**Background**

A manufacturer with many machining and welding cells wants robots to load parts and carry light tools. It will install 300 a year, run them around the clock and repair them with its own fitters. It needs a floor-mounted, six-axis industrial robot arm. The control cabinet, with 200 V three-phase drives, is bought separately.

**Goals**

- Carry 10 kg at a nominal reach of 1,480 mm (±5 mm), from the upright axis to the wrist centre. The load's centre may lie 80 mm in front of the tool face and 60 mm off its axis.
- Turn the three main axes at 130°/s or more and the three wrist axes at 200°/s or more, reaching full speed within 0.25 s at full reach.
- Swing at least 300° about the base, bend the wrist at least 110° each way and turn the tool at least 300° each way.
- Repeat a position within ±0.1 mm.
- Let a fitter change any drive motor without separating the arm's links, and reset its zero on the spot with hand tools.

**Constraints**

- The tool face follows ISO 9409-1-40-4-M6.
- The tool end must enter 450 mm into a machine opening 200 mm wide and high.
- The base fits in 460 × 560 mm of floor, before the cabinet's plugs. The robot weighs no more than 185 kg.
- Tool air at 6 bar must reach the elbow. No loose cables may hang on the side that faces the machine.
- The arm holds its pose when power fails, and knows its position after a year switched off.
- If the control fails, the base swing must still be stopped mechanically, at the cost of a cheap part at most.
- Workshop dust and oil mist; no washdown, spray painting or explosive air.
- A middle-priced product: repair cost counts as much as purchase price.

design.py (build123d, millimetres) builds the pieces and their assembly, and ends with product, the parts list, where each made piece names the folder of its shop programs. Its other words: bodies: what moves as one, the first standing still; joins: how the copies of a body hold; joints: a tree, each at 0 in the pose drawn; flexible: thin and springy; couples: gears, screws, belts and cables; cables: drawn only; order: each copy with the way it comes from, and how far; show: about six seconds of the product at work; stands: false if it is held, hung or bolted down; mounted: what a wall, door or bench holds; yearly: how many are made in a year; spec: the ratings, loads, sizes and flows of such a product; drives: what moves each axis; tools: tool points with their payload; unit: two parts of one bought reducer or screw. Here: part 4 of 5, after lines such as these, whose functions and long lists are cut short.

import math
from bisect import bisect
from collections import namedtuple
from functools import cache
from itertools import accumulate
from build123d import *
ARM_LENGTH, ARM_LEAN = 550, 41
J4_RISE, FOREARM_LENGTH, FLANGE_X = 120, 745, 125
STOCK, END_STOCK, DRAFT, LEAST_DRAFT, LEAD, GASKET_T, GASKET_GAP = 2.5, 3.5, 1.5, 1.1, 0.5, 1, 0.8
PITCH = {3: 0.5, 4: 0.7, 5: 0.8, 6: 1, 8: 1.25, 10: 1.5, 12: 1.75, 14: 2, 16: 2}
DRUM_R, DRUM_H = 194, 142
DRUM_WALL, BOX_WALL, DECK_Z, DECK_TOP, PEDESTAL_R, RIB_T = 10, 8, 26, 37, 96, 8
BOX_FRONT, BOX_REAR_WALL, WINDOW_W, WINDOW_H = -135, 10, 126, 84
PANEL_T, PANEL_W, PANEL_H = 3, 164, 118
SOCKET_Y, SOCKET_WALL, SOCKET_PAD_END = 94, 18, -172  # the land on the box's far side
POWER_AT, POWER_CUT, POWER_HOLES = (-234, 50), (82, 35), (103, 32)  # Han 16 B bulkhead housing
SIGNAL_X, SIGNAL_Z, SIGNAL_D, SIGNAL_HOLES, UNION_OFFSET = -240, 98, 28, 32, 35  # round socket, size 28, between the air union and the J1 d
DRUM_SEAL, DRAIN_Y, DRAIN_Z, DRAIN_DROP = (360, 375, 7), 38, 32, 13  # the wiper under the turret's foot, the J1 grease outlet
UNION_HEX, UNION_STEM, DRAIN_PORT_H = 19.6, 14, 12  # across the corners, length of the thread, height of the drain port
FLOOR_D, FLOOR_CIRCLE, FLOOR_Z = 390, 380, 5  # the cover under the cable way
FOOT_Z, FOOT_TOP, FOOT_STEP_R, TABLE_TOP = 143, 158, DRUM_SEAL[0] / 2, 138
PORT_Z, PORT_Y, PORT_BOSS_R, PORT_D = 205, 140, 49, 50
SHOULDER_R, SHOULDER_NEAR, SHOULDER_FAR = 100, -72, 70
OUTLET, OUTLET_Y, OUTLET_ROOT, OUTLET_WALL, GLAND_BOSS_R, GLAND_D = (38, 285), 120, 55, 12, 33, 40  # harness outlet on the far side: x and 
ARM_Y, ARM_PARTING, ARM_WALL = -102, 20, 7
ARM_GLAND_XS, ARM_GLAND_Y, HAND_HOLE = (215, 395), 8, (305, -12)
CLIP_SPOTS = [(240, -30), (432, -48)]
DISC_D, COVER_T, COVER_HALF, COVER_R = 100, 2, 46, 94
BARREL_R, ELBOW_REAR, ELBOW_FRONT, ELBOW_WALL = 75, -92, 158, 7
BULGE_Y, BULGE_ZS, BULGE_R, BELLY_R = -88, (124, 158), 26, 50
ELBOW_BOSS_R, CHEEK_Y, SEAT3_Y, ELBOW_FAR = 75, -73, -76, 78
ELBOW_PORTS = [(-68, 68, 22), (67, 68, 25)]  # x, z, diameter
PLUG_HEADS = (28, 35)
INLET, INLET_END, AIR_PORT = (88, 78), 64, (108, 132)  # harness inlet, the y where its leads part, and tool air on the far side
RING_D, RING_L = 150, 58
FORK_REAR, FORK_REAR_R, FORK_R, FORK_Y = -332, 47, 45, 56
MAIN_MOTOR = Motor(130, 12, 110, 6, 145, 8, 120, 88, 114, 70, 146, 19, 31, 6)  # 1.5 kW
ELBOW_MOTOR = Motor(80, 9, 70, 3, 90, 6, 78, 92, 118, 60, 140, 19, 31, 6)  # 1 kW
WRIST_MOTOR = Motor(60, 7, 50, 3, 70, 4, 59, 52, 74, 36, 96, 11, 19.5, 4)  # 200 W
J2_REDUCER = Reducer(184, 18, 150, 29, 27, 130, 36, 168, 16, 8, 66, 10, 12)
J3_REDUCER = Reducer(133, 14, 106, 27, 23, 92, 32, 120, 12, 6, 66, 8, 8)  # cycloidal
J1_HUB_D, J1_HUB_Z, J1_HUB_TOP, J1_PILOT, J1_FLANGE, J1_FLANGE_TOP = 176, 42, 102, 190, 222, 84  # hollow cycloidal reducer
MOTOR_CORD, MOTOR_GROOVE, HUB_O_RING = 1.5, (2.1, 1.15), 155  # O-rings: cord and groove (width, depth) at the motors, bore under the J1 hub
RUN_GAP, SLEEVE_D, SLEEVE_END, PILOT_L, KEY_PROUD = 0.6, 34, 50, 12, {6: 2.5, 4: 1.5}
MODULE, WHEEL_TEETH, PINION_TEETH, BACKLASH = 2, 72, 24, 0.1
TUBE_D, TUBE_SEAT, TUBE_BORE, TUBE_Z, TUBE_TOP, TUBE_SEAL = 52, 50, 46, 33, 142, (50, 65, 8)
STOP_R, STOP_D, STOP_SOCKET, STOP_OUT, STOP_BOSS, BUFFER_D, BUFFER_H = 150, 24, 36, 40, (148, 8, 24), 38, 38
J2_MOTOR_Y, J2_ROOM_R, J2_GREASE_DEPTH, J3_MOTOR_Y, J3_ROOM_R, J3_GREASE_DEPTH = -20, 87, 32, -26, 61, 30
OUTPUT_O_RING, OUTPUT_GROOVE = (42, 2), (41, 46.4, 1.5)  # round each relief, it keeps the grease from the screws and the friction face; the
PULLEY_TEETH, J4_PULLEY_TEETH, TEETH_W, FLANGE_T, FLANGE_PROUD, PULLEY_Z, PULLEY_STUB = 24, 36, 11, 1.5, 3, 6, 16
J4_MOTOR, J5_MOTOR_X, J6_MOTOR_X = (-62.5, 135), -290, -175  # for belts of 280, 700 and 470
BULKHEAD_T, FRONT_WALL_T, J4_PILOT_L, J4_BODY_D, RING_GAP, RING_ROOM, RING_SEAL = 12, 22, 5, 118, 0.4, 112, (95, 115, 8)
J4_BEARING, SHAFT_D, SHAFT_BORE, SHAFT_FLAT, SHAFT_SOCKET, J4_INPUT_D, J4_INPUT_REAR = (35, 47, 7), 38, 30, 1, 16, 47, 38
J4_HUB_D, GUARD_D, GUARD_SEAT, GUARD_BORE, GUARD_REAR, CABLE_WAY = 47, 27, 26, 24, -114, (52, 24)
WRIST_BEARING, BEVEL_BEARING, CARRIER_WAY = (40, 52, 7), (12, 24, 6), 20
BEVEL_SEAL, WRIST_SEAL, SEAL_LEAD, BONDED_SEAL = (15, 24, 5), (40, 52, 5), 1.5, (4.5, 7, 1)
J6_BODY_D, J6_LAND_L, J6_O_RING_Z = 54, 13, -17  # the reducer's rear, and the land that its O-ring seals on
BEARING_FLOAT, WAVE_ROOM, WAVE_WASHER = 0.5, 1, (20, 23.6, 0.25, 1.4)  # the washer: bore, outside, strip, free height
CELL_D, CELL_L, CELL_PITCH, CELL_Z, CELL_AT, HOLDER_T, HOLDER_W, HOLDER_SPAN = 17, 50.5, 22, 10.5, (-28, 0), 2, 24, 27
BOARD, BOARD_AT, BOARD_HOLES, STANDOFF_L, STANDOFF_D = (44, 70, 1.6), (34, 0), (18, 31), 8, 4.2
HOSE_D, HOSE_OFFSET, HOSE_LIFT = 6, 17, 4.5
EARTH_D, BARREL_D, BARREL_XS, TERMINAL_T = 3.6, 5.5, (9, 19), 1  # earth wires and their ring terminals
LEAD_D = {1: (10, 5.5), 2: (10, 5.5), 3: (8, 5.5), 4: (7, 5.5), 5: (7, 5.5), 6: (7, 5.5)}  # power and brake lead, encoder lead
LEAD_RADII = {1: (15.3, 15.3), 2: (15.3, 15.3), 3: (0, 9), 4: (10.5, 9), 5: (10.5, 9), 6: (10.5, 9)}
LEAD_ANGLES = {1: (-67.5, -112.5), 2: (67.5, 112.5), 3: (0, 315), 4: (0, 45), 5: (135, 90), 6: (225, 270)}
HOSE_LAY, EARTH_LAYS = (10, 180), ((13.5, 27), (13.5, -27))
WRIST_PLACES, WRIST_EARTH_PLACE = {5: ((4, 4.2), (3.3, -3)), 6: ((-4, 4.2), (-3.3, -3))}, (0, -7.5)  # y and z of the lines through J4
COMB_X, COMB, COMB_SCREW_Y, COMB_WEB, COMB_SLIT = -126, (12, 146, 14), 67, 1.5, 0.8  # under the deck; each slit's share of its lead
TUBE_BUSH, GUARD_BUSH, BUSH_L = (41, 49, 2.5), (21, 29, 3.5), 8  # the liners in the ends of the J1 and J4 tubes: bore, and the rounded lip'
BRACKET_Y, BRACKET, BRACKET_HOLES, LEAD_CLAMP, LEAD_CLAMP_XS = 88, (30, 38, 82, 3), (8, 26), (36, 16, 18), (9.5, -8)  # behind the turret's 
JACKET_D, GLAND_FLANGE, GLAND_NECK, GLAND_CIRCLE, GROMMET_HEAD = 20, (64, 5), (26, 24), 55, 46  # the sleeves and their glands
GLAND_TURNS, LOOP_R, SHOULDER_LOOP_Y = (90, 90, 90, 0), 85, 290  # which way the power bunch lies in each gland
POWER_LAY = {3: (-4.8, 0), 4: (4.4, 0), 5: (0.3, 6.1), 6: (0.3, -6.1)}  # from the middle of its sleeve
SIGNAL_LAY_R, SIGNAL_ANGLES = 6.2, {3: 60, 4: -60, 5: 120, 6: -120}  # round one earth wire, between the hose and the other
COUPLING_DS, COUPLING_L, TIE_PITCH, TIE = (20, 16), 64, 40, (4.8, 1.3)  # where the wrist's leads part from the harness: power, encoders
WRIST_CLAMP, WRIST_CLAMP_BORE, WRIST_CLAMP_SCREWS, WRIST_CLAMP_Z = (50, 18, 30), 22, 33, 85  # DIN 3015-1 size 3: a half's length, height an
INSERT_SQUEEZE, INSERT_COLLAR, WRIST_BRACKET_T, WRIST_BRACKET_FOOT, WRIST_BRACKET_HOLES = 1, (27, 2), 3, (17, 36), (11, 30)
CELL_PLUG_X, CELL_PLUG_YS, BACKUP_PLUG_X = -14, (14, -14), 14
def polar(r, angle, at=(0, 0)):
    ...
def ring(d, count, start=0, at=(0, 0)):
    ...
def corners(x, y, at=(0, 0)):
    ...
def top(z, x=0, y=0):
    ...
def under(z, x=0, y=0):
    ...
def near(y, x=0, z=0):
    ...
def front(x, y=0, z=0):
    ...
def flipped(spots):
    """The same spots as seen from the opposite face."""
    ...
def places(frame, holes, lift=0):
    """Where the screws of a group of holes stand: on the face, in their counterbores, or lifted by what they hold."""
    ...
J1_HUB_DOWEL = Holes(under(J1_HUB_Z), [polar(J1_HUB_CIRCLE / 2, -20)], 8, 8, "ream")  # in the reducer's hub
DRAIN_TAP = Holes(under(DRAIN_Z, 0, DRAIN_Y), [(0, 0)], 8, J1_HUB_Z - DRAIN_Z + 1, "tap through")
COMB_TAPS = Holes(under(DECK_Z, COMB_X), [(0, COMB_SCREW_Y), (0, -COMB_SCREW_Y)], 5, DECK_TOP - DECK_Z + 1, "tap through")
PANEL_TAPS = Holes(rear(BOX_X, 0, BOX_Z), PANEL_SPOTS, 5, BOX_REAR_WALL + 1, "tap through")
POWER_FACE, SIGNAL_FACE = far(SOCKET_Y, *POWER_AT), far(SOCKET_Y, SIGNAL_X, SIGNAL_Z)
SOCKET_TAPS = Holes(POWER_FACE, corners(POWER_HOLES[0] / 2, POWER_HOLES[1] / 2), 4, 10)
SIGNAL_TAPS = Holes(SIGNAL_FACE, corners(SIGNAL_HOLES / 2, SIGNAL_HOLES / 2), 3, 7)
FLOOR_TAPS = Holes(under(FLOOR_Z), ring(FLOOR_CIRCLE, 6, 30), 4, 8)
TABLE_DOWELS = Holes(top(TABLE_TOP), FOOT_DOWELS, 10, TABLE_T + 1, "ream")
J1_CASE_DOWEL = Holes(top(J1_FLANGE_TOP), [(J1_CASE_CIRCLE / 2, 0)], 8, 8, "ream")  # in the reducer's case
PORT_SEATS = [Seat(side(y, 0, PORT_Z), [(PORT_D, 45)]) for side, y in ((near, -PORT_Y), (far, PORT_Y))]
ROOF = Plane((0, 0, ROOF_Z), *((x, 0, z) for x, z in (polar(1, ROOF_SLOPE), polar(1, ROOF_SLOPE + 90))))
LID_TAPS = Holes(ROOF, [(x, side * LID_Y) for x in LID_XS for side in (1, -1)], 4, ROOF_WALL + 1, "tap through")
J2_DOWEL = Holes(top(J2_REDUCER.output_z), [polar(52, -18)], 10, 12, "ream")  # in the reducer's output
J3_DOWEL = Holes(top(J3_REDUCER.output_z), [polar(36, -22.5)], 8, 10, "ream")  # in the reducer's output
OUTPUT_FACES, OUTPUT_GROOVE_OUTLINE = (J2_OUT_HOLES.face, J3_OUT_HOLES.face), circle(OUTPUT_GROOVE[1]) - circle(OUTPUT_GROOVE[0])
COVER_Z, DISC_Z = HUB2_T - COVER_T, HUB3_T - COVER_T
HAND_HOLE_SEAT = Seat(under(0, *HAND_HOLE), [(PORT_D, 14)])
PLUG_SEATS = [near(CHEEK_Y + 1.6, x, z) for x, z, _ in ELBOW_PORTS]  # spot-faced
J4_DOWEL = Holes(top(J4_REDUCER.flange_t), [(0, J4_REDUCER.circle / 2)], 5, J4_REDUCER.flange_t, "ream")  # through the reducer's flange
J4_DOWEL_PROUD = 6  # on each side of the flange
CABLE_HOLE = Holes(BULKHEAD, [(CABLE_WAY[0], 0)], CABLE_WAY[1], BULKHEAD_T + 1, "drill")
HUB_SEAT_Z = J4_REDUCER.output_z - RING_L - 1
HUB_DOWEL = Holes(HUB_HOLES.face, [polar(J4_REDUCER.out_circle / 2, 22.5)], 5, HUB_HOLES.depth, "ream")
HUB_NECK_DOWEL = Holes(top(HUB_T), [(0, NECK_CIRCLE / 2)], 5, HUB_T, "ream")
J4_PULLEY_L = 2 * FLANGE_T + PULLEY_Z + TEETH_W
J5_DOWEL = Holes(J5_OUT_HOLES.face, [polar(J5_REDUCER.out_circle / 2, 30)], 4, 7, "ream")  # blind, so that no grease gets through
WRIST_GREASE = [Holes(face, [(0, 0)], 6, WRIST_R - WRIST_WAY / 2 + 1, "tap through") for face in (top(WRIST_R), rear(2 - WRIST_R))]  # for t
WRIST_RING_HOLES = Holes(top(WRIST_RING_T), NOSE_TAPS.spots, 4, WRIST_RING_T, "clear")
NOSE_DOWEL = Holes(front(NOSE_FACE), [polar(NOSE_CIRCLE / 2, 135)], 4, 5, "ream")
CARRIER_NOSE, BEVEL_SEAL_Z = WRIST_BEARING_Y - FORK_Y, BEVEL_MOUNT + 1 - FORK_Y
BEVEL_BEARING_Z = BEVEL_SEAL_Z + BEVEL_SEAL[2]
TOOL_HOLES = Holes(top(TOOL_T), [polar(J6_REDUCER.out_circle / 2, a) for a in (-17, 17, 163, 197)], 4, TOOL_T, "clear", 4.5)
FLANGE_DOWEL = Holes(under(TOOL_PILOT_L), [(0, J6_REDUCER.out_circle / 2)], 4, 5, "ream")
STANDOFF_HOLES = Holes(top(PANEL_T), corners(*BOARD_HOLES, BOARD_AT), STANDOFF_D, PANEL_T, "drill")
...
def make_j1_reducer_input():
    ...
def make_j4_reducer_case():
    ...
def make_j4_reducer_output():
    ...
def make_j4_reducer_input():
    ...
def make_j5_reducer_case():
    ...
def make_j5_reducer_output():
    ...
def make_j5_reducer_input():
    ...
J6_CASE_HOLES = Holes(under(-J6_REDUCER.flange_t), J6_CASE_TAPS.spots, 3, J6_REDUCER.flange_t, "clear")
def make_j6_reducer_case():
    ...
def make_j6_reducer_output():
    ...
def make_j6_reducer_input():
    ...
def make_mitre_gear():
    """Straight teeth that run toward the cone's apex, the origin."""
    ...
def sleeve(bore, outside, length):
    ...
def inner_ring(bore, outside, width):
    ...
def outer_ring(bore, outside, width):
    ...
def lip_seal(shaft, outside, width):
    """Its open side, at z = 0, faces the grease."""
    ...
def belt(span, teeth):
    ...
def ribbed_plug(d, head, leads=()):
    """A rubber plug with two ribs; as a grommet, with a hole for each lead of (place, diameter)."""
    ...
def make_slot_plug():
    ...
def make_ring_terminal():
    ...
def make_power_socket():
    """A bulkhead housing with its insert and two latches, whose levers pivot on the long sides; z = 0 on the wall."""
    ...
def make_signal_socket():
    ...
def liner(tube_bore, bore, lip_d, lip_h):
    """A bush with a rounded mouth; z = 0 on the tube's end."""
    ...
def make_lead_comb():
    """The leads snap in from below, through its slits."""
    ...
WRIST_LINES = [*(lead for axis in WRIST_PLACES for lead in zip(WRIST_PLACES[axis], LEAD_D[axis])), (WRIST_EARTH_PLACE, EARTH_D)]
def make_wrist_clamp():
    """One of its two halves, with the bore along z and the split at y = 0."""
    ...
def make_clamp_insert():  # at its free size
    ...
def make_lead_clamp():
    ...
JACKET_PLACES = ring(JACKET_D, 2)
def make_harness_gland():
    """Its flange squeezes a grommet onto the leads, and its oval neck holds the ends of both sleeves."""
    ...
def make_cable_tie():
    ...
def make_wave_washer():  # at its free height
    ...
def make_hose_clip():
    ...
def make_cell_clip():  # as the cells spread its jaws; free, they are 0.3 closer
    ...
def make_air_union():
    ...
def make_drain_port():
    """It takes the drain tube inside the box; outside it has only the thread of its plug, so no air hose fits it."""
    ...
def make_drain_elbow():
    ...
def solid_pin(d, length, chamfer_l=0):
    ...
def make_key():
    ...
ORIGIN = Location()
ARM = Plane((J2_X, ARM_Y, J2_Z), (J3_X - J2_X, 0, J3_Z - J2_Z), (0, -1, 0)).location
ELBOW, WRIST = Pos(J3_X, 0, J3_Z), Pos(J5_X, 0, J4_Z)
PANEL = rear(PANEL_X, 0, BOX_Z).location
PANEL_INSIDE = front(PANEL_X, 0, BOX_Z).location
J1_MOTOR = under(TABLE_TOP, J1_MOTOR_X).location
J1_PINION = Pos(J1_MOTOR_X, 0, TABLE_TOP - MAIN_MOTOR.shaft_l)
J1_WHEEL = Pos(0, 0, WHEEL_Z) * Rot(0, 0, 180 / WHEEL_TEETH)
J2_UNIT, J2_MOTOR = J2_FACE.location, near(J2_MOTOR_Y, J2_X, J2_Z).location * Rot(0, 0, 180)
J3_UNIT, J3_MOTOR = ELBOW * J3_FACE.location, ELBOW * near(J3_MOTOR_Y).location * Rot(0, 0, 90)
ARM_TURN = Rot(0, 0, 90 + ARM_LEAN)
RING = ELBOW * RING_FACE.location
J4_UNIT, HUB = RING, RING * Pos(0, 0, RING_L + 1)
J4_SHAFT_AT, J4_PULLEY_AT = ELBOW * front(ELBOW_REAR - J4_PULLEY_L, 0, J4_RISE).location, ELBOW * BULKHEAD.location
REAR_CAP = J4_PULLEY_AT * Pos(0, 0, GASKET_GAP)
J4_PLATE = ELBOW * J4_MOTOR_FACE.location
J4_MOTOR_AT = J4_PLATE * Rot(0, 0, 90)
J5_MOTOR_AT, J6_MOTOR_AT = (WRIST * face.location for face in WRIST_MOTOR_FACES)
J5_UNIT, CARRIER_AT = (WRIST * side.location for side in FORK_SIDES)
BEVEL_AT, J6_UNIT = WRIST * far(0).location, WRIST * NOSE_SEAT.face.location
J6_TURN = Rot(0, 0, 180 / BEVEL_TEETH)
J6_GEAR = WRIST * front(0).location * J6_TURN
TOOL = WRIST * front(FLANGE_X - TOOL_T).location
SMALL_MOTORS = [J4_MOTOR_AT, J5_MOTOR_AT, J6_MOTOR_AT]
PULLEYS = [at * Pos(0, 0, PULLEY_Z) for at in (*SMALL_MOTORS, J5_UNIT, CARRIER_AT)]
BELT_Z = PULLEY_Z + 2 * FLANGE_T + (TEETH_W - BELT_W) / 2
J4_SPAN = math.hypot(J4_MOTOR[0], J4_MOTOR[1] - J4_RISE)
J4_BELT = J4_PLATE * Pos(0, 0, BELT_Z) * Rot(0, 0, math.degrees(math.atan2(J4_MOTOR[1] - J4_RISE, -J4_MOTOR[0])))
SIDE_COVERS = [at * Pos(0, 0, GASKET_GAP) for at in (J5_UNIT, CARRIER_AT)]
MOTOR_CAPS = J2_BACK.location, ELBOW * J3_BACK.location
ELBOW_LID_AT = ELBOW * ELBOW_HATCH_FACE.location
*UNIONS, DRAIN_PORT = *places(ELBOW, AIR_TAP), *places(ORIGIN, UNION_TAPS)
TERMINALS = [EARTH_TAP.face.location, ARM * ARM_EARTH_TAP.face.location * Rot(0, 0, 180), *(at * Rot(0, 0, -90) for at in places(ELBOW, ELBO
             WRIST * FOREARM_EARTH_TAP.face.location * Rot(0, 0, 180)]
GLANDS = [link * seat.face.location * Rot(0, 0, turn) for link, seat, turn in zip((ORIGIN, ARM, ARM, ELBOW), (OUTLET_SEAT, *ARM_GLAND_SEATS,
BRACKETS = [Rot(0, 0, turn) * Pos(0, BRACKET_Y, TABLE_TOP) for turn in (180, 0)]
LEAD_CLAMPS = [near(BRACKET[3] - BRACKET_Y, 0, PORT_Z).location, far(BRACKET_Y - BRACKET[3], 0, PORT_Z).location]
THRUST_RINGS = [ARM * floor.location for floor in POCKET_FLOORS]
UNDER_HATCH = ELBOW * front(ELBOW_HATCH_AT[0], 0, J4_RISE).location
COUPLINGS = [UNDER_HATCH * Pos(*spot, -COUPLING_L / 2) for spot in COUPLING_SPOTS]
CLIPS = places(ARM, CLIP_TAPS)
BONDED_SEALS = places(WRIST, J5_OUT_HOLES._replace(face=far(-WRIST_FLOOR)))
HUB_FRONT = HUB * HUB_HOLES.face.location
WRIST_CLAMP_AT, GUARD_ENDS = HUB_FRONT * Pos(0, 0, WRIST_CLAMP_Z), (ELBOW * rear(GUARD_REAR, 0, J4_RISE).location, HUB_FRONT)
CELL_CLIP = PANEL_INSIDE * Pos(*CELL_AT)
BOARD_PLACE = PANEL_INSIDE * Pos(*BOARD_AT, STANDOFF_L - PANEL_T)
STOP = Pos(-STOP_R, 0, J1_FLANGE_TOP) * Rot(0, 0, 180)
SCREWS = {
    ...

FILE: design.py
    "J6 case screw": ("ISO4762 M3x12", "wrist", places(J6_UNIT, J6_CASE_HOLES)),
    "Wrist grease plug": ("ISO4026 M6x8", "wrist", [places(WRIST, holes, -2)[0] for holes in WRIST_GREASE]),
    "Nose screw": ("ISO4762 M4x20", "wrist", places(J6_UNIT, WRIST_RING_HOLES)),
    "Flange screw": ("ISO4762 M4x16", "flange", places(TOOL, TOOL_HOLES)),
    "Lid screw": ("ISO7380 M4x10", "turret", places(ORIGIN, LID_TAPS, GASKET_GAP + PANEL_T)),
    "Floor screw": ("ISO7380 M4x8", "base", places(ORIGIN, FLOOR_TAPS, COVER_T)),
    "Earth screw": ("ISO4762 M5x10", ["base", "upper arm", "elbow", "elbow", "forearm"], [at * Pos(0, 0, TERMINAL_T) for at in TERMINALS]),
    "Socket screw": ("ISO4762 M4x12", "base", places(ORIGIN, SOCKET_TAPS, 4)),
    "Signal socket screw": ("ISO4762 M3x8", "base", places(ORIGIN, SIGNAL_TAPS, 3)),
    "Comb screw": ("ISO7380 M5x20", "base", places(ORIGIN, COMB_TAPS, COMB[2])),
    "Gland screw": ("ISO7380 M4x12", [body for body in ("turret", "upper arm", "upper arm", "elbow") for _ in range(4)],
                    [at * Pos(x, y, GLAND_FLANGE[1]) for at in GLANDS for x, y in ring(GLAND_CIRCLE, 4, 45)]),
    "Panel screw": ("ISO7380 M5x12", "base", places(ORIGIN, PANEL_TAPS, GASKET_GAP + PANEL_T)),
    "Cell clip screw": ("ISO7380 M3x5", "base", [CELL_CLIP * Pos(side * HOLDER_SPAN, 0, HOLDER_T) for side in (1, -1)]),
    "Board screw": ("ISO7380 M3x6", "base", [BOARD_PLACE * Pos(x, y, BOARD[2]) for x, y in corners(*BOARD_HOLES)]),
}


def screws(name):
    standard, _, spots = SCREWS[name]
    return [at * fastener(standard) for at in spots]

# name: diameter, length, the copy that it is pressed into, places
DOWELS = {
    "Dowel": (10, 20, "Turntable-1", places(ORIGIN, TABLE_DOWELS, -11)),
    "J1 hub dowel": (8, 16, "J1 reducer hub-1", places(ORIGIN, J1_HUB_DOWEL, -J1_HUB_DOWEL.depth)),
    "J1 case dowel": (8, 16, "J1 reducer case-1", places(ORIGIN, J1_CASE_DOWEL, -J1_CASE_DOWEL.depth)),
    "J2 dowel": (10, 24, "J2 reducer output-1", places(J2_UNIT * ARM_TURN, J2_DOWEL, -J2_DOWEL.depth)),
    "J3 dowel": (8, 20, "J3 reducer output-1", places(J3_UNIT * ARM_TURN, J3_DOWEL, -J3_DOWEL.depth)),
    "Ring dowel": (5, 24, "J4 reducer case-1", places(J4_UNIT, J4_DOWEL, -J4_DOWEL.depth - J4_DOWEL_PROUD)),
    "Hub dowel": (5, 12, "Forearm hub-1", places(HUB, HUB_DOWEL._replace(face=under(HUB_SEAT_Z), spots=flipped(HUB_DOWEL.spots)), -6)),
    "Neck dowel": (5, 12, "Forearm hub-1", places(HUB, HUB_NECK_DOWEL, -6)),
    "J5 dowel": (4, 8, "Wrist body-1", places(WRIST, J5_DOWEL, -J5_DOWEL.depth)),
    "Nose dowel": (4, 10, "Wrist body-1", places(WRIST, NOSE_DOWEL, -5)),
    "Flange dowel": (4, 10, "Tool flange-1", places(TOOL, FLANGE_DOWEL, -5)),
}


def dowels(name):
    d, length, _, spots = DOWELS[name]
    pin = solid_pin(d, length, d / 10)
    return [at * pin for at in spots]


def bent(points, radius):
    """A way through (body, point) corners with bends of one radius, as (body, point, direction)."""
    spots = [Vector(p) for _, p in points]
    ways = [(b - a).normalized() for a, b in zip(spots, spots[1:])]
    way = [(points[0][0], spots[0], ways[0])]
    for (body, _), corner, before, after in zip(points[1:], spots[1:], ways, ways[1:]):
        turn = math.acos(min(before.dot(after), 1))
        if turn < 0.01:
            way.append((body, corner, before))
            continue
        inward, start, steps = (after - before * math.cos(turn)).normalized(), corner - before * radius * math.tan(turn / 2), math.ceil(turn / 0.6)
        for angle in (turn * k / steps for k in range(steps + 1)):
            point = start + before * radius * math.sin(angle) + inward * radius * (1 - math.cos(angle))
            if (point - way[-1][1]).length > 2:
                way.append((body, point, before * math.cos(angle) + inward * math.sin(angle)))
    return [*way, (points[-1][0], spots[-1], ways[-1])]


def beside(way, offset):
    """The way of one cable in a bundle: its offset from the middle turns with each bend."""
    offset, out = Vector(offset), []
    for (_, _, before), (body, point, after) in zip([way[0], *way], way):
        offset -= (before + after) * (offset.dot(after) / (1 + before.dot(after)))
        out.append((body, point + offset, after))
    return out


def twisted(way, start, end):
    """The way of one cable in a bundle from a start to an end point; the bundle twists evenly between them."""
    laid = beside(way, start - way[0][1])
    (_, middle, last), run = way[-1], [0, *accumulate((b[1] - a[1]).length for a, b in zip(way, way[1:]))]
    twist = (laid[-1][1] - middle).get_signed_angle(end - middle, last)
    return [(body, centre + (point - centre).rotate(Axis((0, 0, 0), direction), twist * s / run[-1]), direction) for (body, centre, direction), (_, point, _), s in zip(way, laid, run)]


def onward(way, run, points, radius):
    """Continues a way: straight on for run, then through further corners."""
    _, point, direction = way[-1]
    return way + bent([(points[0][0], point), (points[0][0], point + direction * run), *points], radius)[1:]


def on(body, frame, *points):
    return [(body, (frame * Pos(*p)).position) for p in points]


TUBE_PLACES = {axis: [polar(*lay) for lay in zip(LEAD_RADII[axis], LEAD_ANGLES[axis])] for axis in LEAD_D}
HOSE_PLACE, EARTH_PLACES = polar(*HOSE_LAY), [polar(*lay) for lay in EARTH_LAYS]
# Every line under the deck: where it goes up, and its diameter.
BASE_LINES = {**{(axis, k): (TUBE_PLACES[axis][k], LEAD_D[axis][k]) for axis in LEAD_D for k in (0, 1)}, "hose": (HOSE_PLACE, HOSE_D),
              "arm earth": (EARTH_PLACES[0], EARTH_D), "elbow earth": (EARTH_PLACES[1], EARTH_D), "drain": ((0, DRAIN_Y), HOSE_D)}


def comb_row():
    """The y and the diameter of each line in the comb, in the order in which they lie in the tube."""
    names = sorted(BASE_LINES, key=lambda name: round(BASE_LINES[name][0][1], 1))
    widths = [BASE_LINES[name][1] + COMB_WEB for name in names]
    return {name: (end - (width + sum(widths)) / 2, BASE_LINES[name][1]) for name, width, end in zip(names, widths, accumulate(widths))}


COMB_ROW, COMB_Z = comb_row(), DECK_Z - COMB[2] / 2


def through_comb(name, x, z):
    """The corners of a line from the back of its socket, down the box and through the comb."""
    y = COMB_ROW[name][0]
    return on("base", ORIGIN, (x, SOCKET_Y - 15, z), (x, max(y, -20), z), (BOX_FRONT - 38, y, COMB_Z), (COMB_X + 24, y, COMB_Z))


def from_socket(name, x, z):
    """From a socket, under the deck and up into the cable tube."""
    place, d = BASE_LINES[name]
    run = (FLOOR_Z + DECK_Z) / 2 - 0.4 * place[0]
    return bent([*through_comb(name, x, z), *on("base", ORIGIN, (*place, run), (*place, 56))], 3.1 * d)


def plug_at(body, at, motor, k, *before):
    """The last corners of a lead, in the motor's frame, and its plug."""
    x, y, z = plug_spots(motor)[0][k]
    return on(body, at, *((x + dx, y + dy, z + dz) for dx, dy, dz in before))


GLAND_1, GLAND_2 = ((x, ARM_GLAND_Y) for x in ARM_GLAND_XS)
# Between the comb and the turret's clamps and gland, each line has half a metre in which to twist with J1; the leads are rated for 360 degrees a metre.
# The loops are 630 and 560 long between their glands. Over the ranges of J2 and J3 each sleeve bends on 3.5 of its diameters or more, and each lead on about nine.
SHOULDER_LOOP = bent([*on("turret", GLANDS[0], (0, 0, GLAND_NECK[1]), (0, 0, SHOULDER_LOOP_Y - OUTLET_Y)),
                      *on("upper arm", GLANDS[1], (0, 0, SHOULDER_LOOP_Y - ARM_Y), (0, 0, GLAND_NECK[1]))], LOOP_R)
THROUGH_THE_ARM = bent(on("upper arm", ARM, (*GLAND_1, -GLAND_NECK[1]), (*GLAND_1, 42), (*GLAND_2, 42), (*GLAND_2, -GLAND_NECK[1])), 35)
ELBOW_LOOP = bent([*on("upper arm", ARM, (*GLAND_2, -GLAND_NECK[1]), (*GLAND_2, -297)),
                   *on("elbow", ELBOW, (32, 234, -20), (INLET[0], 195, INLET[1]), (INLET[0], ELBOW_FAR + GLAND_NECK[1], INLET[1]))], LOOP_R)
TRUNK = SHOULDER_LOOP, THROUGH_THE_ARM, ELBOW_LOOP
U_TURN_X, CLAMP_END = GUARD_REAR + 6 - CABLE_WAY[0] / 2, WRIST_CLAMP[2] / 2 + INSERT_COLLAR[1]
THROUGH_J4 = bent([*on("elbow", ELBOW, (ELBOW_REAR + 7, CABLE_WAY[0], J4_RISE), (U_TURN_X, CABLE_WAY[0], J4_RISE), (U_TURN_X, 0, J4_RISE)),
                   *on("forearm", WRIST_CLAMP_AT, (0, 0, -CLAMP_END), (0, 0, CLAMP_END))], CABLE_WAY[0] / 2)
# Where each line lies in the glands.
TRUNK_PLACES = {axis: [(JACKET_PLACES[0][0] + x, y), polar(SIGNAL_LAY_R, SIGNAL_ANGLES[axis], JACKET_PLACES[1])] for axis, (x, y) in POWER_LAY.items()}
TRUNK_HOSE, TRUNK_EARTHS = polar(SIGNAL_LAY_R, 0, JACKET_PLACES[1]), [polar(r, 180, JACKET_PLACES[1]) for r in (SIGNAL_LAY_R, 0)]
ARM_LEADS = [*(lead for axis in TRUNK_PLACES for lead in zip(TRUNK_PLACES[axis], LEAD_D[axis])), *((place, EARTH_D) for place in TRUNK_EARTHS)]


def in_gland(k, place, z=GLAND_NECK[1]):
    """A line's point in a gland. It goes out through the first and third, and in through the others."""
    return (GLANDS[k] * Pos(place[0], place[1] * (-1) ** k, z)).position


def stretch(k, place):
    """A line's way from one gland to the next."""
    return twisted(TRUNK[k], in_gland(k, place), in_gland(k + 1, place))


def to_the_arm(way, place):
    """Continues a line from the cable tube: up the turret, out on its far side and through the shoulder's loop."""
    return onward(way, 134, [("turret", in_gland(0, place, z)) for z in (-OUTLET_Y, GLAND_NECK[1])], 45) + stretch(0, place)[1:]


def into_the_elbow(place):
    """A line's way through the elbow's loop and its inlet."""
    return [*stretch(2, place), ("elbow", in_gland(3, place, INLET_END - ELBOW_FAR), ELBOW_LOOP[-1][2])]


def to_the_elbow(way, place):
    return to_the_arm(way, place) + stretch(1, place)[1:] + into_the_elbow(place)[1:]


def gooseneck(axis, k):
    """The corners of a J1 or J2 lead from the top of the turret down through its clamp."""
    (x, y), side = TUBE_PLACES[axis][k], (-1, 1)[axis - 1]
    clamp_x, clamp_y = LEAD_CLAMP_XS[k], side * (BRACKET_Y - BRACKET[3] - LEAD_CLAMP[2] / 2)
    return on("turret", ORIGIN, (x, y + 6 * side, 305), (clamp_x, clamp_y + 10 * side, 305), (clamp_x, clamp_y, PORT_Z + 20), (clamp_x, clamp_y, (161, 153)[k]))


def coupling_end(axis, k, along):
    """A point on the line of a wrist lead's entry into its coupling: power and brakes have one coupling, the encoders the other."""
    return on("elbow", COUPLINGS[k], (-WRIST_PLACES[axis][k][0], 0, along))


def through_j4(place):
    """A line's way from the bulkhead's grommet, round the turn under the rear cap and through the guard tube, to the front of its clamp."""
    return beside(THROUGH_J4, (0, -place[0], place[1]))


def motor_lead(axis, k):
    """The power and brake lead (k = 0) or the encoder lead (k = 1) of an axis, from its socket on the base to its motor or its coupling."""
    radius = 3.1 * LEAD_D[axis][k]
    start = ((POWER_AT[0] + (-30, -17, -4, 6, 14, 22)[axis - 1], POWER_AT[1] - 4), polar(8, 60 * axis, (SIGNAL_X, SIGNAL_Z)))[k]
    way = from_socket((axis, k), *start)
    if axis == 1:
        round_the_tube = on("turret", ORIGIN, (-26, -45, 153)) if k else []
        return onward(way, 100, [*gooseneck(axis, k), *round_the_tube, *plug_at("turret", J1_MOTOR, MAIN_MOTOR, k, (0, 0, (32, 40)[k]), (0, 0, 0))], radius)
    if axis == 2:
        plug = plug_at("turret", J2_MOTOR, MAIN_MOTOR, k, ((42, 52)[k], 0, -9), (11, 0, -9))
        return onward(way, 100, [*gooseneck(axis, k), ("turret", Vector(plug[0][1].X, plug[0][1].Y, (161, 153)[k])), *plug], radius)
    way = to_the_elbow(way, TRUNK_PLACES[axis][k])
    if axis == 3:
        return onward(way, INLET_END + 2, plug_at("elbow", J3_MOTOR, ELBOW_MOTOR, k, (0, 0, 30), (0, 0, 0)), radius)
    if axis == 4:
        return onward(way, INLET_END + 38, plug_at("elbow", J4_MOTOR_AT, WRIST_MOTOR, k, (0, 0, -55), (0, 0, -8)), radius)
    entry = [*coupling_end(axis, k, COUPLING_L + 20), *coupling_end(axis, k, COUPLING_L)]
    return onward(way, INLET_END - entry[0][1].Y, entry, radius)


def wrist_lead(axis, k):
    """A J5 or J6 lead from its coupling, out through the bulkhead and through J4 to its motor."""
    radius, inside = 3.1 * LEAD_D[axis][k], through_j4(WRIST_PLACES[axis][k])
    start = inside[0][1]
    way = bent([*coupling_end(axis, k, 0), *coupling_end(axis, k, -10), ("elbow", start + Vector(10, 0, 0)), ("elbow", start)], radius) + inside[1:]
    if axis == 5:
        return onward(way, 12, plug_at("forearm", J5_MOTOR_AT, WRIST_MOTOR, k, (-24, 0, 0), (-5.5, 0, 0)), radius)
    over, aside = 22.5 * (1, -1)[k], [] if k else [(-176, -14, 7)]
    return onward(way, (9, 30)[k], plug_at("forearm", J6_MOTOR_AT, WRIST_MOTOR, k, *aside, (-135, over, (0, 22)[k]), (-55, over, 0), (-20, 0, 0), (-5.5, 0, 0)), radius)


def air_hose():
    """With the harness through both loops; between them it leaves the sleeves by their seams, and is clipped along the upper arm's front edge."""
    arm = Plane(ARM)
    back = [spot for spot in into_the_elbow(TRUNK_HOSE) if spot[0] == "elbow" or arm.to_local_coords(spot[1]).Z < -150]
    (x0, y0), (x1, y1) = ((cx, cy - HOSE_OFFSET) for cx, cy in CLIP_SPOTS)
    along = on("upper arm", ARM, (x0 - 45, y0, -55), (x0 - 45, y0, -HOSE_LIFT), (x0 + 16, y0, -HOSE_LIFT), (x0 + 60, -76, -HOSE_LIFT), (x0 + 115, y1, -HOSE_LIFT),
               (x1 + 28, y1, -HOSE_LIFT), (x1 + 20, y1 + 12, -60))
    way = to_the_arm(from_socket("hose", SIGNAL_X + UNION_OFFSET, SIGNAL_Z), TRUNK_HOSE)[:-1]
    way = onward(way, -arm.to_local_coords(way[-1][1]).Z - 110, [*along, ("upper arm", back[0][1] - back[0][2] * 70), ("upper arm", back[0][1])], 20) + back[1:]
    return onward(way, INLET_END - 32, on("elbow", ELBOW, (AIR_PORT[0], 32, AIR_PORT[1]), (AIR_PORT[0], ELBOW_FAR - UNION_STEM, AIR_PORT[1])), 20)


def drain_tube():
    """Leads the old grease of J1 from under the reducer to the drain port, whose plug comes out only for regreasing. The case is filled to 80%; its air takes up the swelling."""
    return bent([*through_comb("drain", SIGNAL_X - UNION_OFFSET, SIGNAL_Z), *on("base", ORIGIN, (-40, DRAIN_Y, DRAIN_Z - DRAIN_DROP), (-8, DRAIN_Y, DRAIN_Z - DRAIN_DROP))], 20)


def to_terminal(body, at, *before):
    return on(body, at, *((x, 0, BARREL_D / 2 + z) for x, z in (*before, (BARREL_XS[0] + 2, 0))))


def earth_wires():
    """From the power socket's earth to the base, the upper arm and the elbow, and from the elbow through J4 to the forearm."""
    radius, row = 3.1 * EARTH_D, POWER_AT[1] + 10
    end = to_terminal("base", TERMINALS[0], (45, 0))
    to_base = bent([*on("base", ORIGIN, (end[0][1].X, SOCKET_Y - 15, row), (end[0][1].X, 40, row)), *end], radius)
    way = to_the_arm(from_socket("arm earth", POWER_AT[0], row), TRUNK_EARTHS[0])
    to_arm = onward(way, 52, to_terminal("upper arm", TERMINALS[1], (42, 0)), radius)
    way = to_the_elbow(from_socket("elbow earth", POWER_AT[0] + 10, row), TRUNK_EARTHS[1])
    to_elbow = onward(way, INLET_END + 12, to_terminal("elbow", TERMINALS[2], (46, 8), (23, 0)), radius)
    inside = through_j4(WRIST_EARTH_PLACE)
    start = inside[0][1]
    rising = [*to_terminal("elbow", TERMINALS[3], (24, 0))[::-1], *on("elbow", ELBOW, (-36, -10, 62), (-54, CABLE_WAY[0] - 4, 88)), ("elbow", start + Vector(10, 0, 0)), ("elbow", start)]
    onto_fork = [*on("forearm", WRIST, (FORK_REAR - 18, 4, 0)), *to_terminal("forearm", TERMINALS[4], (50, 0))]
    to_forearm = onward(bent(rising, radius) + inside[1:], 40, onto_fork, radius)
    return [cable(EARTH_D, "#9acd32 plastic", wire) for wire in (to_base, to_arm, to_elbow, to_forearm)]


def cable(d, finish, way):
    return {"d": d, "finish": finish, "through": [[body, tuple(point), tuple(direction)] for body, point, direction in way]}


def backup_leads():
    """Each cell's twin lead to the board, and the board's to the signal socket."""
    board = STANDOFF_L - PANEL_T + BOARD[2]
    leads = []
    for side, y in zip((1, -1), CELL_PLUG_YS):
        x, end, plug = CELL_AT[0] + side * CELL_PITCH / 2, CELL_AT[1] + side * CELL_L / 2, BOARD_AT[0] + CELL_PLUG_X
        leads.append(bent(on("base", PANEL_INSIDE, (x, end, CELL_Z), (x, end + side * 10, CELL_Z), (plug - 22, end + side * 10, 21), (plug, y, 21), (plug, y, board)), 7))
    out = PANEL_INSIDE * Pos(BOARD_AT[0] + BACKUP_PLUG_X, 0, board)
    leads.append(bent([*on("base", out, (0, 0, 0), (0, 0, 40)), *on("base", ORIGIN, (SIGNAL_X, SOCKET_Y - 35, SIGNAL_Z), (SIGNAL_X, SOCKET_Y - 15, SIGNAL_Z))], 10))
    return [cable(d, "red plastic", way) for d, way in zip((2, 2, 3), leads)]


LEAD_FINISH = "black rubber", "dark grey rubber"
CABLES = [*(cable(LEAD_D[axis][k], LEAD_FINISH[k], motor_lead(axis, k)) for axis in range(1, 7) for k in (0, 1)),
          *(cable(LEAD_D[axis][k], LEAD_FINISH[k], wrist_lead(axis, k)) for axis in (5, 6) for k in (0, 1)),
          *(cable(JACKET_D, "black plastic", stretch(k, place)) for k in (0, 2) for place in JACKET_PLACES),  # wrap-round braided sleeves
          cable(HOSE_D, "#e6eed2 plastic", air_hose()), cable(HOSE_D, "white plastic", drain_tube()), *backup_leads(), *earth_wires()]


if __name__ == "__main__":
    pulley, pulley_disc, mitre_gear, terminal = make_pulley(), make_pulley_disc(), make_mitre_gear(), make_ring_terminal()
    arm_grommet, main_o_ring, in_groove = ribbed_plug(GLAND_D, GROMMET_HEAD, ARM_LEADS), o_ring(MAIN_MOTOR.pilot, MOTOR_CORD), Pos(0, 0, MOTOR_GROOVE[1] / 2)
    forearm_cover, forearm_gasket, wrist_motor_plate, union = make_forearm_cover(), make_forearm_gasket(), make_wrist_motor_plate(), make_air_union()
    port_plug, hose_clip, standoff, cell = ribbed_plug(PORT_D, PORT_D + 10), make_hose_clip(), sleeve(3, STANDOFF_D, STANDOFF_L), solid_pin(CELL_D, CELL_L, 0.5)
    tube_bush, lead_bracket, lead_clamp, gland = liner(TUBE_BORE, *TUBE_BUSH), make_lead_bracket(), make_lead_clamp(), make_harness_gland()
    guard_bush, wrist_clamp, cable_tie = liner(GUARD_BORE, *GUARD_BUSH), make_wrist_clamp(), make_cable_tie()
    output_o_ring, bonded_seal = o_ring(*OUTPUT_O_RING), sleeve(*BONDED_SEAL)
    bevel_inner, bevel_outer, squeezed = inner_ring(*BEVEL_BEARING), outer_ring(*BEVEL_BEARING), Pos(0, 0, (GASKET_GAP - GASKET_T) / 2)
    assembly = Compound(children=[
        ORIGIN * make_base(),  # Base-1
        FLOOR_TAPS.face.location * make_floor_cover(),  # Floor cover-1
        *[at * terminal for at in TERMINALS],  # Earth terminal
        PANEL * make_box_panel(),  # Box panel-1
        PANEL_INSIDE * squeezed * make_panel_gasket(),  # Panel gasket-1
        CELL_CLIP * make_cell_clip(),  # Cell clip-1
        *[CELL_CLIP * near(CELL_L / 2, side * CELL_PITCH / 2, CELL_Z).location * cell for side in (1, -1)],  # Cell
        *[at * Rot(180, 0, 0) * standoff for at in places(PANEL, STANDOFF_HOLES)],  # Standoff
        BOARD_PLACE * make_battery_board(),  # Battery board-1
        POWER_FACE.location * make_power_socket(),  # Power socket-1
        SIGNAL_FACE.location * make_signal_socket(),  # Signal socket-1
        COMB_TAPS.face.location * make_lead_comb(),  # Lead comb-1
        DRAIN_TAP.face.location * make_drain_elbow(),  # Drain elbow-1
        DRAIN_PORT * make_drain_port(),  # Drain port-1
        under(DRUM_H).location * lip_seal(*DRUM_SEAL),  # Drum seal-1
        ORIGIN * make_cable_tube(),  # Cable tube-1
        *[end.location * tube_bush for end in (under(TUBE_Z), top(TUBE_TOP))],  # Tube bush
        ORIGIN * make_j1_reducer_hub(),  # J1 reducer hub-1
        ORIGIN * make_j1_reducer_case(),  # J1 reducer case-1
        Rot(0, 0, 180 / WHEEL_TEETH) * make_j1_reducer_input(),  # J1 reducer input-1
        Pos(0, 0, J1_O_RING_Z) * o_ring(J1_PILOT - 3, 2),  # J1 O-ring-1
        Pos(0, 0, J1_HUB_Z + 0.8) * o_ring(HUB_O_RING, 2),  # Hub O-ring-1
        J1_WHEEL * make_j1_wheel(),  # J1 wheel-1
        J1_PINION * make_j1_pinion(),  # J1 pinion-1
        ORIGIN * make_turntable(),  # Turntable-1
        Pos(0, 0, TABLE_TOP - TUBE_SEAL[2]) * lip_seal(*TUBE_SEAL),  # Tube seal-1
        STOP * make_stop_pin(),  # Stop pin-1
        STOP * Pos(0, 0, -BUFFER_H - 0.5) * sleeve(STOP_D - 0.4, BUFFER_D, BUFFER_H),  # Buffer-1
        *[at * lead_bracket for at in BRACKETS],  # Lead bracket
        *[at * lead_clamp for at in LEAD_CLAMPS],  # Lead clamp
        *[at * motor_stator(MAIN_MOTOR) for at in (J1_MOTOR, J2_MOTOR)],  # Main motor stator
        *[at * motor_rotor(MAIN_MOTOR) for at in (J1_MOTOR, J2_MOTOR)],  # Main motor rotor
        *[at * motor_brake(MAIN_MOTOR) for at in (J1_MOTOR, J2_MOTOR)],  # Main motor brake
        *[at * motor_encoder(MAIN_MOTOR) for at in (J1_MOTOR, J2_MOTOR)],  # Main motor encoder
        ORIGIN * make_turret(),  # Turret-1
        *[at * port_plug for at in (*(seat.face.location for seat in PORT_SEATS), ARM * HAND_HOLE_SEAT.face.location)],  # Port plug
        GLANDS[0] * ribbed_plug(GLAND_D, GROMMET_HEAD, [*ARM_LEADS, (TRUNK_HOSE, HOSE_D)]),  # Turret grommet-1
        *[at * gland for at in GLANDS],  # Harness gland
        ROOF.location * squeezed * make_lid_gasket(),  # Lid gasket-1
        ROOF.offset(GASKET_GAP).location * make_turret_lid(),  # Turret lid-1
        *[at * in_groove * main_o_ring for at in (J1_MOTOR, J2_MOTOR)],  # Main motor O-ring
        MOTOR_CAPS[0] * squeezed * make_shoulder_cap_gasket(),  # Shoulder cap gasket-1
        MOTOR_CAPS[0] * Pos(0, 0, GASKET_GAP) * make_shoulder_cap(),  # Shoulder cap-1
        J2_UNIT * cycloid_case(J2_REDUCER),  # J2 reducer case-1
        J2_UNIT * ARM_TURN * cycloid_output(J2_REDUCER, J2_DOWEL),  # J2 reducer output-1
        J2_UNIT * Rot(0, 0, 180) * cycloid_input(MAIN_MOTOR, SHOULDER_NEAR - J2_MOTOR_Y),  # J2 reducer input-1
        J2_UNIT * Pos(0, 0, -PILOT_L / 2) * o_ring(J2_REDUCER.pilot - 3, 2),  # J2 O-ring-1
        ARM * make_upper_arm(),  # Upper arm-1
        *[ARM * face.offset(-OUTPUT_GROOVE[2] / 2).location * output_o_ring for face in OUTPUT_FACES],  # Output O-ring
        THRUST_RINGS[0] * make_j2_thrust_ring(),  # J2 thrust ring-1
        THRUST_RINGS[1] * make_j3_thrust_ring(),  # J3 thrust ring-1
        ARM * Pos(0, 0, COVER_Z) * make_shoulder_cover(),  # Shoulder cover-1
        ARM * Pos(ARM_LENGTH, 0, DISC_Z) * make_elbow_disc(),  # Elbow disc-1
        *[at * arm_grommet for at in GLANDS[1:3]],  # Arm grommet
        *[at * hose_clip for at in CLIPS],  # Hose clip
        ELBOW * make_elbow_housing(),  # Elbow housing-1
        J3_UNIT * cycloid_case(J3_REDUCER),  # J3 reducer case-1
        J3_UNIT * ARM_TURN * cycloid_output(J3_REDUCER, J3_DOWEL),  # J3 reducer output-1
        J3_UNIT * Rot(0, 0, 90) * cycloid_input(ELBOW_MOTOR, SEAT3_Y - J3_MOTOR_Y),  # J3 reducer input-1
        J3_UNIT * Pos(0, 0, -PILOT_L / 2) * o_ring(J3_REDUCER.pilot - 3, 2),  # J3 O-ring-1
        J3_MOTOR * in_groove * o_ring(ELBOW_MOTOR.pilot, MOTOR_CORD),  # J3 motor O-ring-1
        J3_MOTOR * motor_stator(ELBOW_MOTOR),  # J3 motor stator-1
        J3_MOTOR * motor_rotor(ELBOW_MOTOR),  # J3 motor rotor-1
        J3_MOTOR * motor_brake(ELBOW_MOTOR),  # J3 motor brake-1
        J3_MOTOR * motor_encoder(ELBOW_MOTOR),  # J3 motor encoder-1
        MOTOR_CAPS[1] * squeezed * make_elbow_cap_gasket(),  # Elbow cap gasket-1
        MOTOR_CAPS[1] * Pos(0, 0, GASKET_GAP) * make_elbow_cap(),  # Elbow cap-1
        ELBOW_LID_AT * squeezed * make_elbow_lid_gasket(),  # Elbow lid gasket-1
        ELBOW_LID_AT * Pos(0, 0, GASKET_GAP) * make_elbow_lid(),  # Elbow lid-1
        ELBOW * PLUG_SEATS[0].location * ribbed_plug(ELBOW_PORTS[0][2], PLUG_HEADS[0]),  # Rear elbow plug-1
        ELBOW * PLUG_SEATS[1].location * ribbed_plug(ELBOW_PORTS[1][2], PLUG_HEADS[1]),  # Front elbow plug-1
        ELBOW * Pos(0, BULGE_Y - BULGE_R + 4, 0) * make_slot_plug(),  # Slot plug-1
        GLANDS[3] * ribbed_plug(GLAND_D, GROMMET_HEAD, [*ARM_LEADS, (TRUNK_HOSE, HOSE_D)]),  # Elbow grommet-1

        places(ELBOW, CABLE_HOLE)[0] * Rot(0, 0, 180) * ribbed_plug(CABLE_WAY[1], CABLE_WAY[1] + 6, WRIST_LINES),  # Bulkhead grommet-1
        *[at * union for at in UNIONS],  # Air union
        COUPLINGS[0] * solid_pin(COUPLING_DS[0], COUPLING_L, 1),  # Wrist power coupling-1
        COUPLINGS[1] * solid_pin(COUPLING_DS[1], COUPLING_L, 1),  # Wrist encoder coupling-1
        *[UNDER_HATCH * Pos(0, 0, side * TIE_PITCH / 2) * cable_tie for side in (1, -1)],  # Cable tie
        REAR_CAP * make_rear_cap(),  # Rear cap-1
        J4_PULLEY_AT * squeezed * make_rear_gasket(),  # Rear gasket-1
        RING * make_j4_ring(),  # J4 ring-1
        RING * Pos(0, 0, RING_L - RING_SEAL[2]) * lip_seal(*RING_SEAL),  # Ring seal-1
        J4_UNIT * make_j4_reducer_case(),  # J4 reducer case-1
        J4_UNIT * make_j4_reducer_output(),  # J4 reducer output-1
        J4_UNIT * make_j4_reducer_input(),  # J4 reducer input-1
        J4_SHAFT_AT * make_j4_shaft(),  # J4 shaft-1
        ELBOW * front(SHAFT_GUARD_X, 0, J4_RISE).location * make_shaft_guard(),  # Shaft guard-1
        J4_SHAFT_AT * Pos(0, 0, J4_PULLEY_L) * inner_ring(*J4_BEARING),  # J4 bearing inner-1
        J4_SHAFT_AT * Pos(0, 0, J4_PULLEY_L) * outer_ring(*J4_BEARING),  # J4 bearing outer-1
        J4_PULLEY_AT * make_j4_pulley(),  # J4 pulley-1
        J4_PLATE * make_j4_motor_plate(),  # J4 motor plate-1
        *[at * motor_stator(WRIST_MOTOR) for at in SMALL_MOTORS],  # Wrist motor stator
        *[at * motor_rotor(WRIST_MOTOR) for at in SMALL_MOTORS],  # Wrist motor rotor
        *[at * motor_brake(WRIST_MOTOR) for at in SMALL_MOTORS],  # Wrist motor brake
        *[at * motor_encoder(WRIST_MOTOR) for at in SMALL_MOTORS],  # Wrist motor encoder
        *[at * pulley for at in PULLEYS],  # Pulley
        *[at * Pos(0, 0, PULLEY_L) * pulley_disc for at in PULLEYS],  # Pulley disc
        J4_BELT * belt(J4_SPAN, J4_PULLEY_TEETH),  # J4 belt-1
        J5_MOTOR_AT * Pos(0, 0, BELT_Z) * belt(-J5_MOTOR_X, PULLEY_TEETH),  # J5 belt-1
        J6_MOTOR_AT * Pos(0, 0, BELT_Z) * belt(-J6_MOTOR_X, PULLEY_TEETH),  # J6 belt-1
        HUB * make_forearm_hub(),  # Forearm hub-1
        ELBOW * front(GUARD_REAR, 0, J4_RISE).location * make_guard_tube(),  # Guard tube-1
        *[at * guard_bush for at in GUARD_ENDS],  # Guard bush
        HUB_FRONT * make_wrist_lead_bracket(),  # Wrist lead bracket-1
        *[WRIST_CLAMP_AT * Rot(0, 0, turn) * wrist_clamp for turn in (180, 0)],  # Wrist clamp
        WRIST_CLAMP_AT * make_clamp_insert(),  # Clamp insert-1
        WRIST * make_forearm(),  # Forearm-1
        *[at * forearm_cover for at in SIDE_COVERS],  # Forearm cover
        *[at * squeezed * forearm_gasket for at in (J5_UNIT, CARRIER_AT)],  # Forearm gasket
        *[at * wrist_motor_plate for at in (J5_MOTOR_AT, J6_MOTOR_AT)],  # Wrist motor plate
        J5_UNIT * make_j5_reducer_case(),  # J5 reducer case-1
        J5_UNIT * make_j5_reducer_output(),  # J5 reducer output-1
        J5_UNIT * make_j5_reducer_input(),  # J5 reducer input-1
        WRIST * make_wrist_body(),  # Wrist body-1
        CARRIER_AT * make_bearing_carrier(),  # Bearing carrier-1
        CARRIER_AT * Pos(0, 0, CARRIER_NOSE) * inner_ring(*WRIST_BEARING),  # Wrist bearing inner-1
        CARRIER_AT * Pos(0, 0, CARRIER_NOSE) * outer_ring(*WRIST_BEARING),  # Wrist bearing outer-1
        *[CARRIER_AT * Pos(0, 0, z) * bevel_inner for z in (BEVEL_BEARING_Z, 0)],  # Bevel bearing inner
        *[CARRIER_AT * Pos(0, 0, z) * bevel_outer for z in (BEVEL_BEARING_Z, 0)],  # Bevel bearing outer
        CARRIER_AT * Pos(0, 0, CARRIER_NOSE + WRIST_BEARING[2]) * lip_seal(*WRIST_SEAL),  # Wrist seal-1
        CARRIER_AT * Pos(0, 0, BEVEL_SEAL_Z) * lip_seal(*BEVEL_SEAL),  # Bevel seal-1
        *[at * bonded_seal for at in BONDED_SEALS],  # Bonded seal
        CARRIER_AT * Pos(0, 0, -SPACER_L) * make_bearing_spacer(),  # Bearing spacer-1
        CARRIER_AT * Pos(0, 0, -WAVE_ROOM) * make_wave_washer(),  # Wave washer-1
        BEVEL_AT * make_bevel_shaft(),  # Bevel shaft-1
        BEVEL_AT * make_key(),  # Key-1
        *[at * mitre_gear for at in (BEVEL_AT, J6_GEAR)],  # Mitre gear
        J6_UNIT * make_wrist_ring(),  # Wrist ring-1
        J6_UNIT * make_j6_reducer_case(),  # J6 reducer case-1
        J6_UNIT * Pos(0, 0, J6_O_RING_Z) * o_ring(J6_BODY_D - 3, 2),  # J6 O-ring-1
        J6_UNIT * make_j6_reducer_output(),  # J6 reducer output-1
        J6_UNIT * J6_TURN * make_j6_reducer_input(),  # J6 reducer input-1
        TOOL * make_tool_flange(),  # Tool flange-1
        *screws("J1 hub screw"),  # J1 hub screw
        *screws("Wheel screw"),  # Wheel screw
        *screws("J1 case screw"),  # J1 case screw
        *screws("Stop pin screw"),  # Stop pin screw
        *screws("Bracket screw"),  # Bracket screw
        *screws("Lead clamp screw"),  # Lead clamp screw
        *screws("J1 grease plug"),  # J1 grease plug
        *screws("J1 drain plug"),  # J1 drain plug
        *screws("Pinion set screw"),  # Pinion set screw
        *screws("J1 motor screw"),  # J1 motor screw
        *screws("Turret screw"),  # Turret screw
        *screws("J2 case screw"),  # J2 case screw
        *screws("J2 motor screw"),  # J2 motor screw
        *screws("Input gear screw"),  # Input gear screw
        *screws("J2 grease plug"),  # J2 grease plug
        *screws("Shoulder cap screw"),  # Shoulder cap screw
        *screws("J2 output screw"),  # J2 output screw
        *screws("J3 output screw"),  # J3 output screw
        *screws("Hub grease plug"),  # Hub grease plug
        *screws("Hub cover screw"),  # Hub cover screw
        *screws("Accessory plug"),  # Accessory plug
        *screws("Clip screw"),  # Clip screw
        *screws("J3 case screw"),  # J3 case screw
        *screws("J3 motor screw"),  # J3 motor screw
        *screws("J3 grease plug"),  # J3 grease plug
        *screws("Elbow cap screw"),  # Elbow cap screw
        *screws("Elbow lid screw"),  # Elbow lid screw
        *screws("Ring screw"),  # Ring screw
        *screws("J4 set screw"),  # J4 set screw
        *screws("Rear cap screw"),  # Rear cap screw
        *screws("J4 motor screw"),  # J4 motor screw
        *screws("J4 plate screw"),  # J4 plate screw
        *screws("Hub screw"),  # Hub screw
        *screws("Wrist bracket screw"),  # Wrist bracket screw
        *screws("Wrist clamp screw"),  # Wrist clamp screw
        *screws("Neck screw"),  # Neck screw
        *screws("J5 motor screw"),  # J5 motor screw
        *screws("J6 motor screw"),  # J6 motor screw
        *screws("J5 plate screw"),  # J5 plate screw
        *screws("J6 plate screw"),  # J6 plate screw
        *screws("J5 case screw"),  # J5 case screw
        *screws("Carrier screw"),  # Carrier screw
        *screws("Zero plug"),  # Zero plug
        *screws("Near cover screw"),  # Near cover screw
        *screws("Far cover screw"),  # Far cover screw
        *screws("Pulley screw"),  # Pulley screw
        *screws("Gear set screw"),  # Gear set screw
        *screws("J5 output screw"),  # J5 output screw
        *screws("J6 case screw"),  # J6 case screw
        *screws("Wrist grease plug"),  # Wrist grease plug
        *screws("Nose screw"),  # Nose screw
        *screws("Flange screw"),  # Flange screw
        *screws("Lid screw"),  # Lid screw
        *screws("Floor screw"),  # Floor screw
        *screws("Earth screw"),  # Earth screw
        *screws("Socket screw"),  # Socket screw
        *screws("Signal socket screw"),  # Signal socket screw
        *screws("Comb screw"),  # Comb screw
        *screws("Gland screw"),  # Gland screw
        *screws("Panel screw"),  # Panel screw
        *screws("Cell clip screw"),  # Cell clip screw
        *screws("Board screw"),  # Board screw
        *dowels("Dowel"),  # Dowel
        *dowels("J1 hub dowel"),  # J1 hub dowel
        *dowels("J1 case dowel"),  # J1 case dowel
        *dowels("J2 dowel"),  # J2 dowel
        *dowels("J3 dowel"),  # J3 dowel
        *dowels("Ring dowel"),  # Ring dowel
        *dowels("Hub dowel"),  # Hub dowel
        *dowels("Neck dowel"),  # Neck dowel
        *dowels("J5 dowel"),  # J5 dowel
        *dowels("Nose dowel"),  # Nose dowel
        *dowels("Flange dowel"),  # Flange dowel
    ])


# ================================================================ product
GREEN, BLACK, STEEL = "#bfdc8a paint", "black paint", "blackened steel"
IRON, ALLOY, BAR, RUBBER = "cast iron", "aluminium A356", "aluminium 6061-T6", "rubber NBR"
LINK_TEMPER = "T6"  # upper arm, elbow housing, forearm and wrist body are solution treated and aged before they are machined
MAIN_SERVO = "AC servo motor 1.5 kW 200 V 9.4 A, 7.2 N m at 2000 rpm, 3000 at most, short type, 130 flange, shaft 19 x 31, with shaft seal, 24 V brake and absolute encoder"
ELBOW_SERVO = "AC servo motor 1 kW 200 V 5.7 A, 3.2 N m at 3000 rpm, 80 flange, shaft 19 x 31, with shaft seal, 24 V brake and absolute encoder"
WRIST_SERVO = "AC servo motor 200 W 200 V 1.4 A, 0.64 N m at 3000 rpm, 60 flange, short shaft 11 x 19.5, with 24 V brake and absolute encoder"
J1_GEAR, J2_GEAR, J3_GEAR = "hollow cycloidal reducer 36:1, 490 N m", "cycloidal reducer 121:1, 600 N m", "cycloidal reducer 121:1, 245 N m"
J4_GEAR = "hollow strain wave reducer size 32, 50:1, 76 N m, tilting moment 580 N m"  # a start of J1 to J3 at full reach asks about 400 N m of its bearing
J5_GEAR, J6_GEARING = "flat strain wave reducer size 20, 80:1, 24 N m, sealed", "strain wave reducer size 14, 80:1, 10 N m, sealed"


def made(name, material, finish):
    return {name: {"folder": name.lower().replace(" ", "_"), "material": material, "finish": finish}}


def bought(name, what, finish, material, grams, *holes):
    threads = {"threads": [thread for group in holes for thread in tapped(group)]} if holes else {}
    return {name: {"bought": what, "finish": finish, "material": material, "grams": grams, **threads}}


def fitting(name, what, grams, d, length, *more):
    stem = {"male": True, "d": d, "pitch": PITCH[d], "from": [0, 0, 0], "to": [0, 0, -length]}
    return {name: {"bought": what, "finish": "nickel", "material": "brass", "grams": grams, "threads": [stem, *more]}}


def servo(name, what, grams, *holes):
    stator, rotor, brake, encoder = grams
    return {**bought(f"{name} stator", what, BLACK, "aluminium", stator), **bought(f"{name} rotor", what, "steel", "steel", rotor, *holes),
            **bought(f"{name} brake", what, "dark grey paint", "steel", brake), **bought(f"{name} encoder", what, "red plastic", "PBT-GF30", encoder)}


def every(name, count=None):
    return [f"{name}-{k + 1}" for k in range(count or len({**SCREWS, **DOWELS}[name][-1]))]


def motor_set(name, k=1, parts=("stator", "rotor", "brake", "encoder")):
    return [f"{name} {part}-{k}" for part in parts]


def motor_case(name, k=1):
    return motor_set(name, k, ("stator", "brake", "encoder"))


def reducer_set(axis):
    return [f"{axis} reducer {part}-1" for part in ("case", "hub" if axis == "J1" else "output", "input")]


def bearing(name, k=1):
    return [f"{name} inner-{k}", f"{name} outer-{k}"]


def pulley_set(k):
    return [f"Pulley-{k}", f"Pulley disc-{k}"]


WRIST_COUPLINGS = ["Wrist power coupling-1", "Wrist encoder coupling-1"]
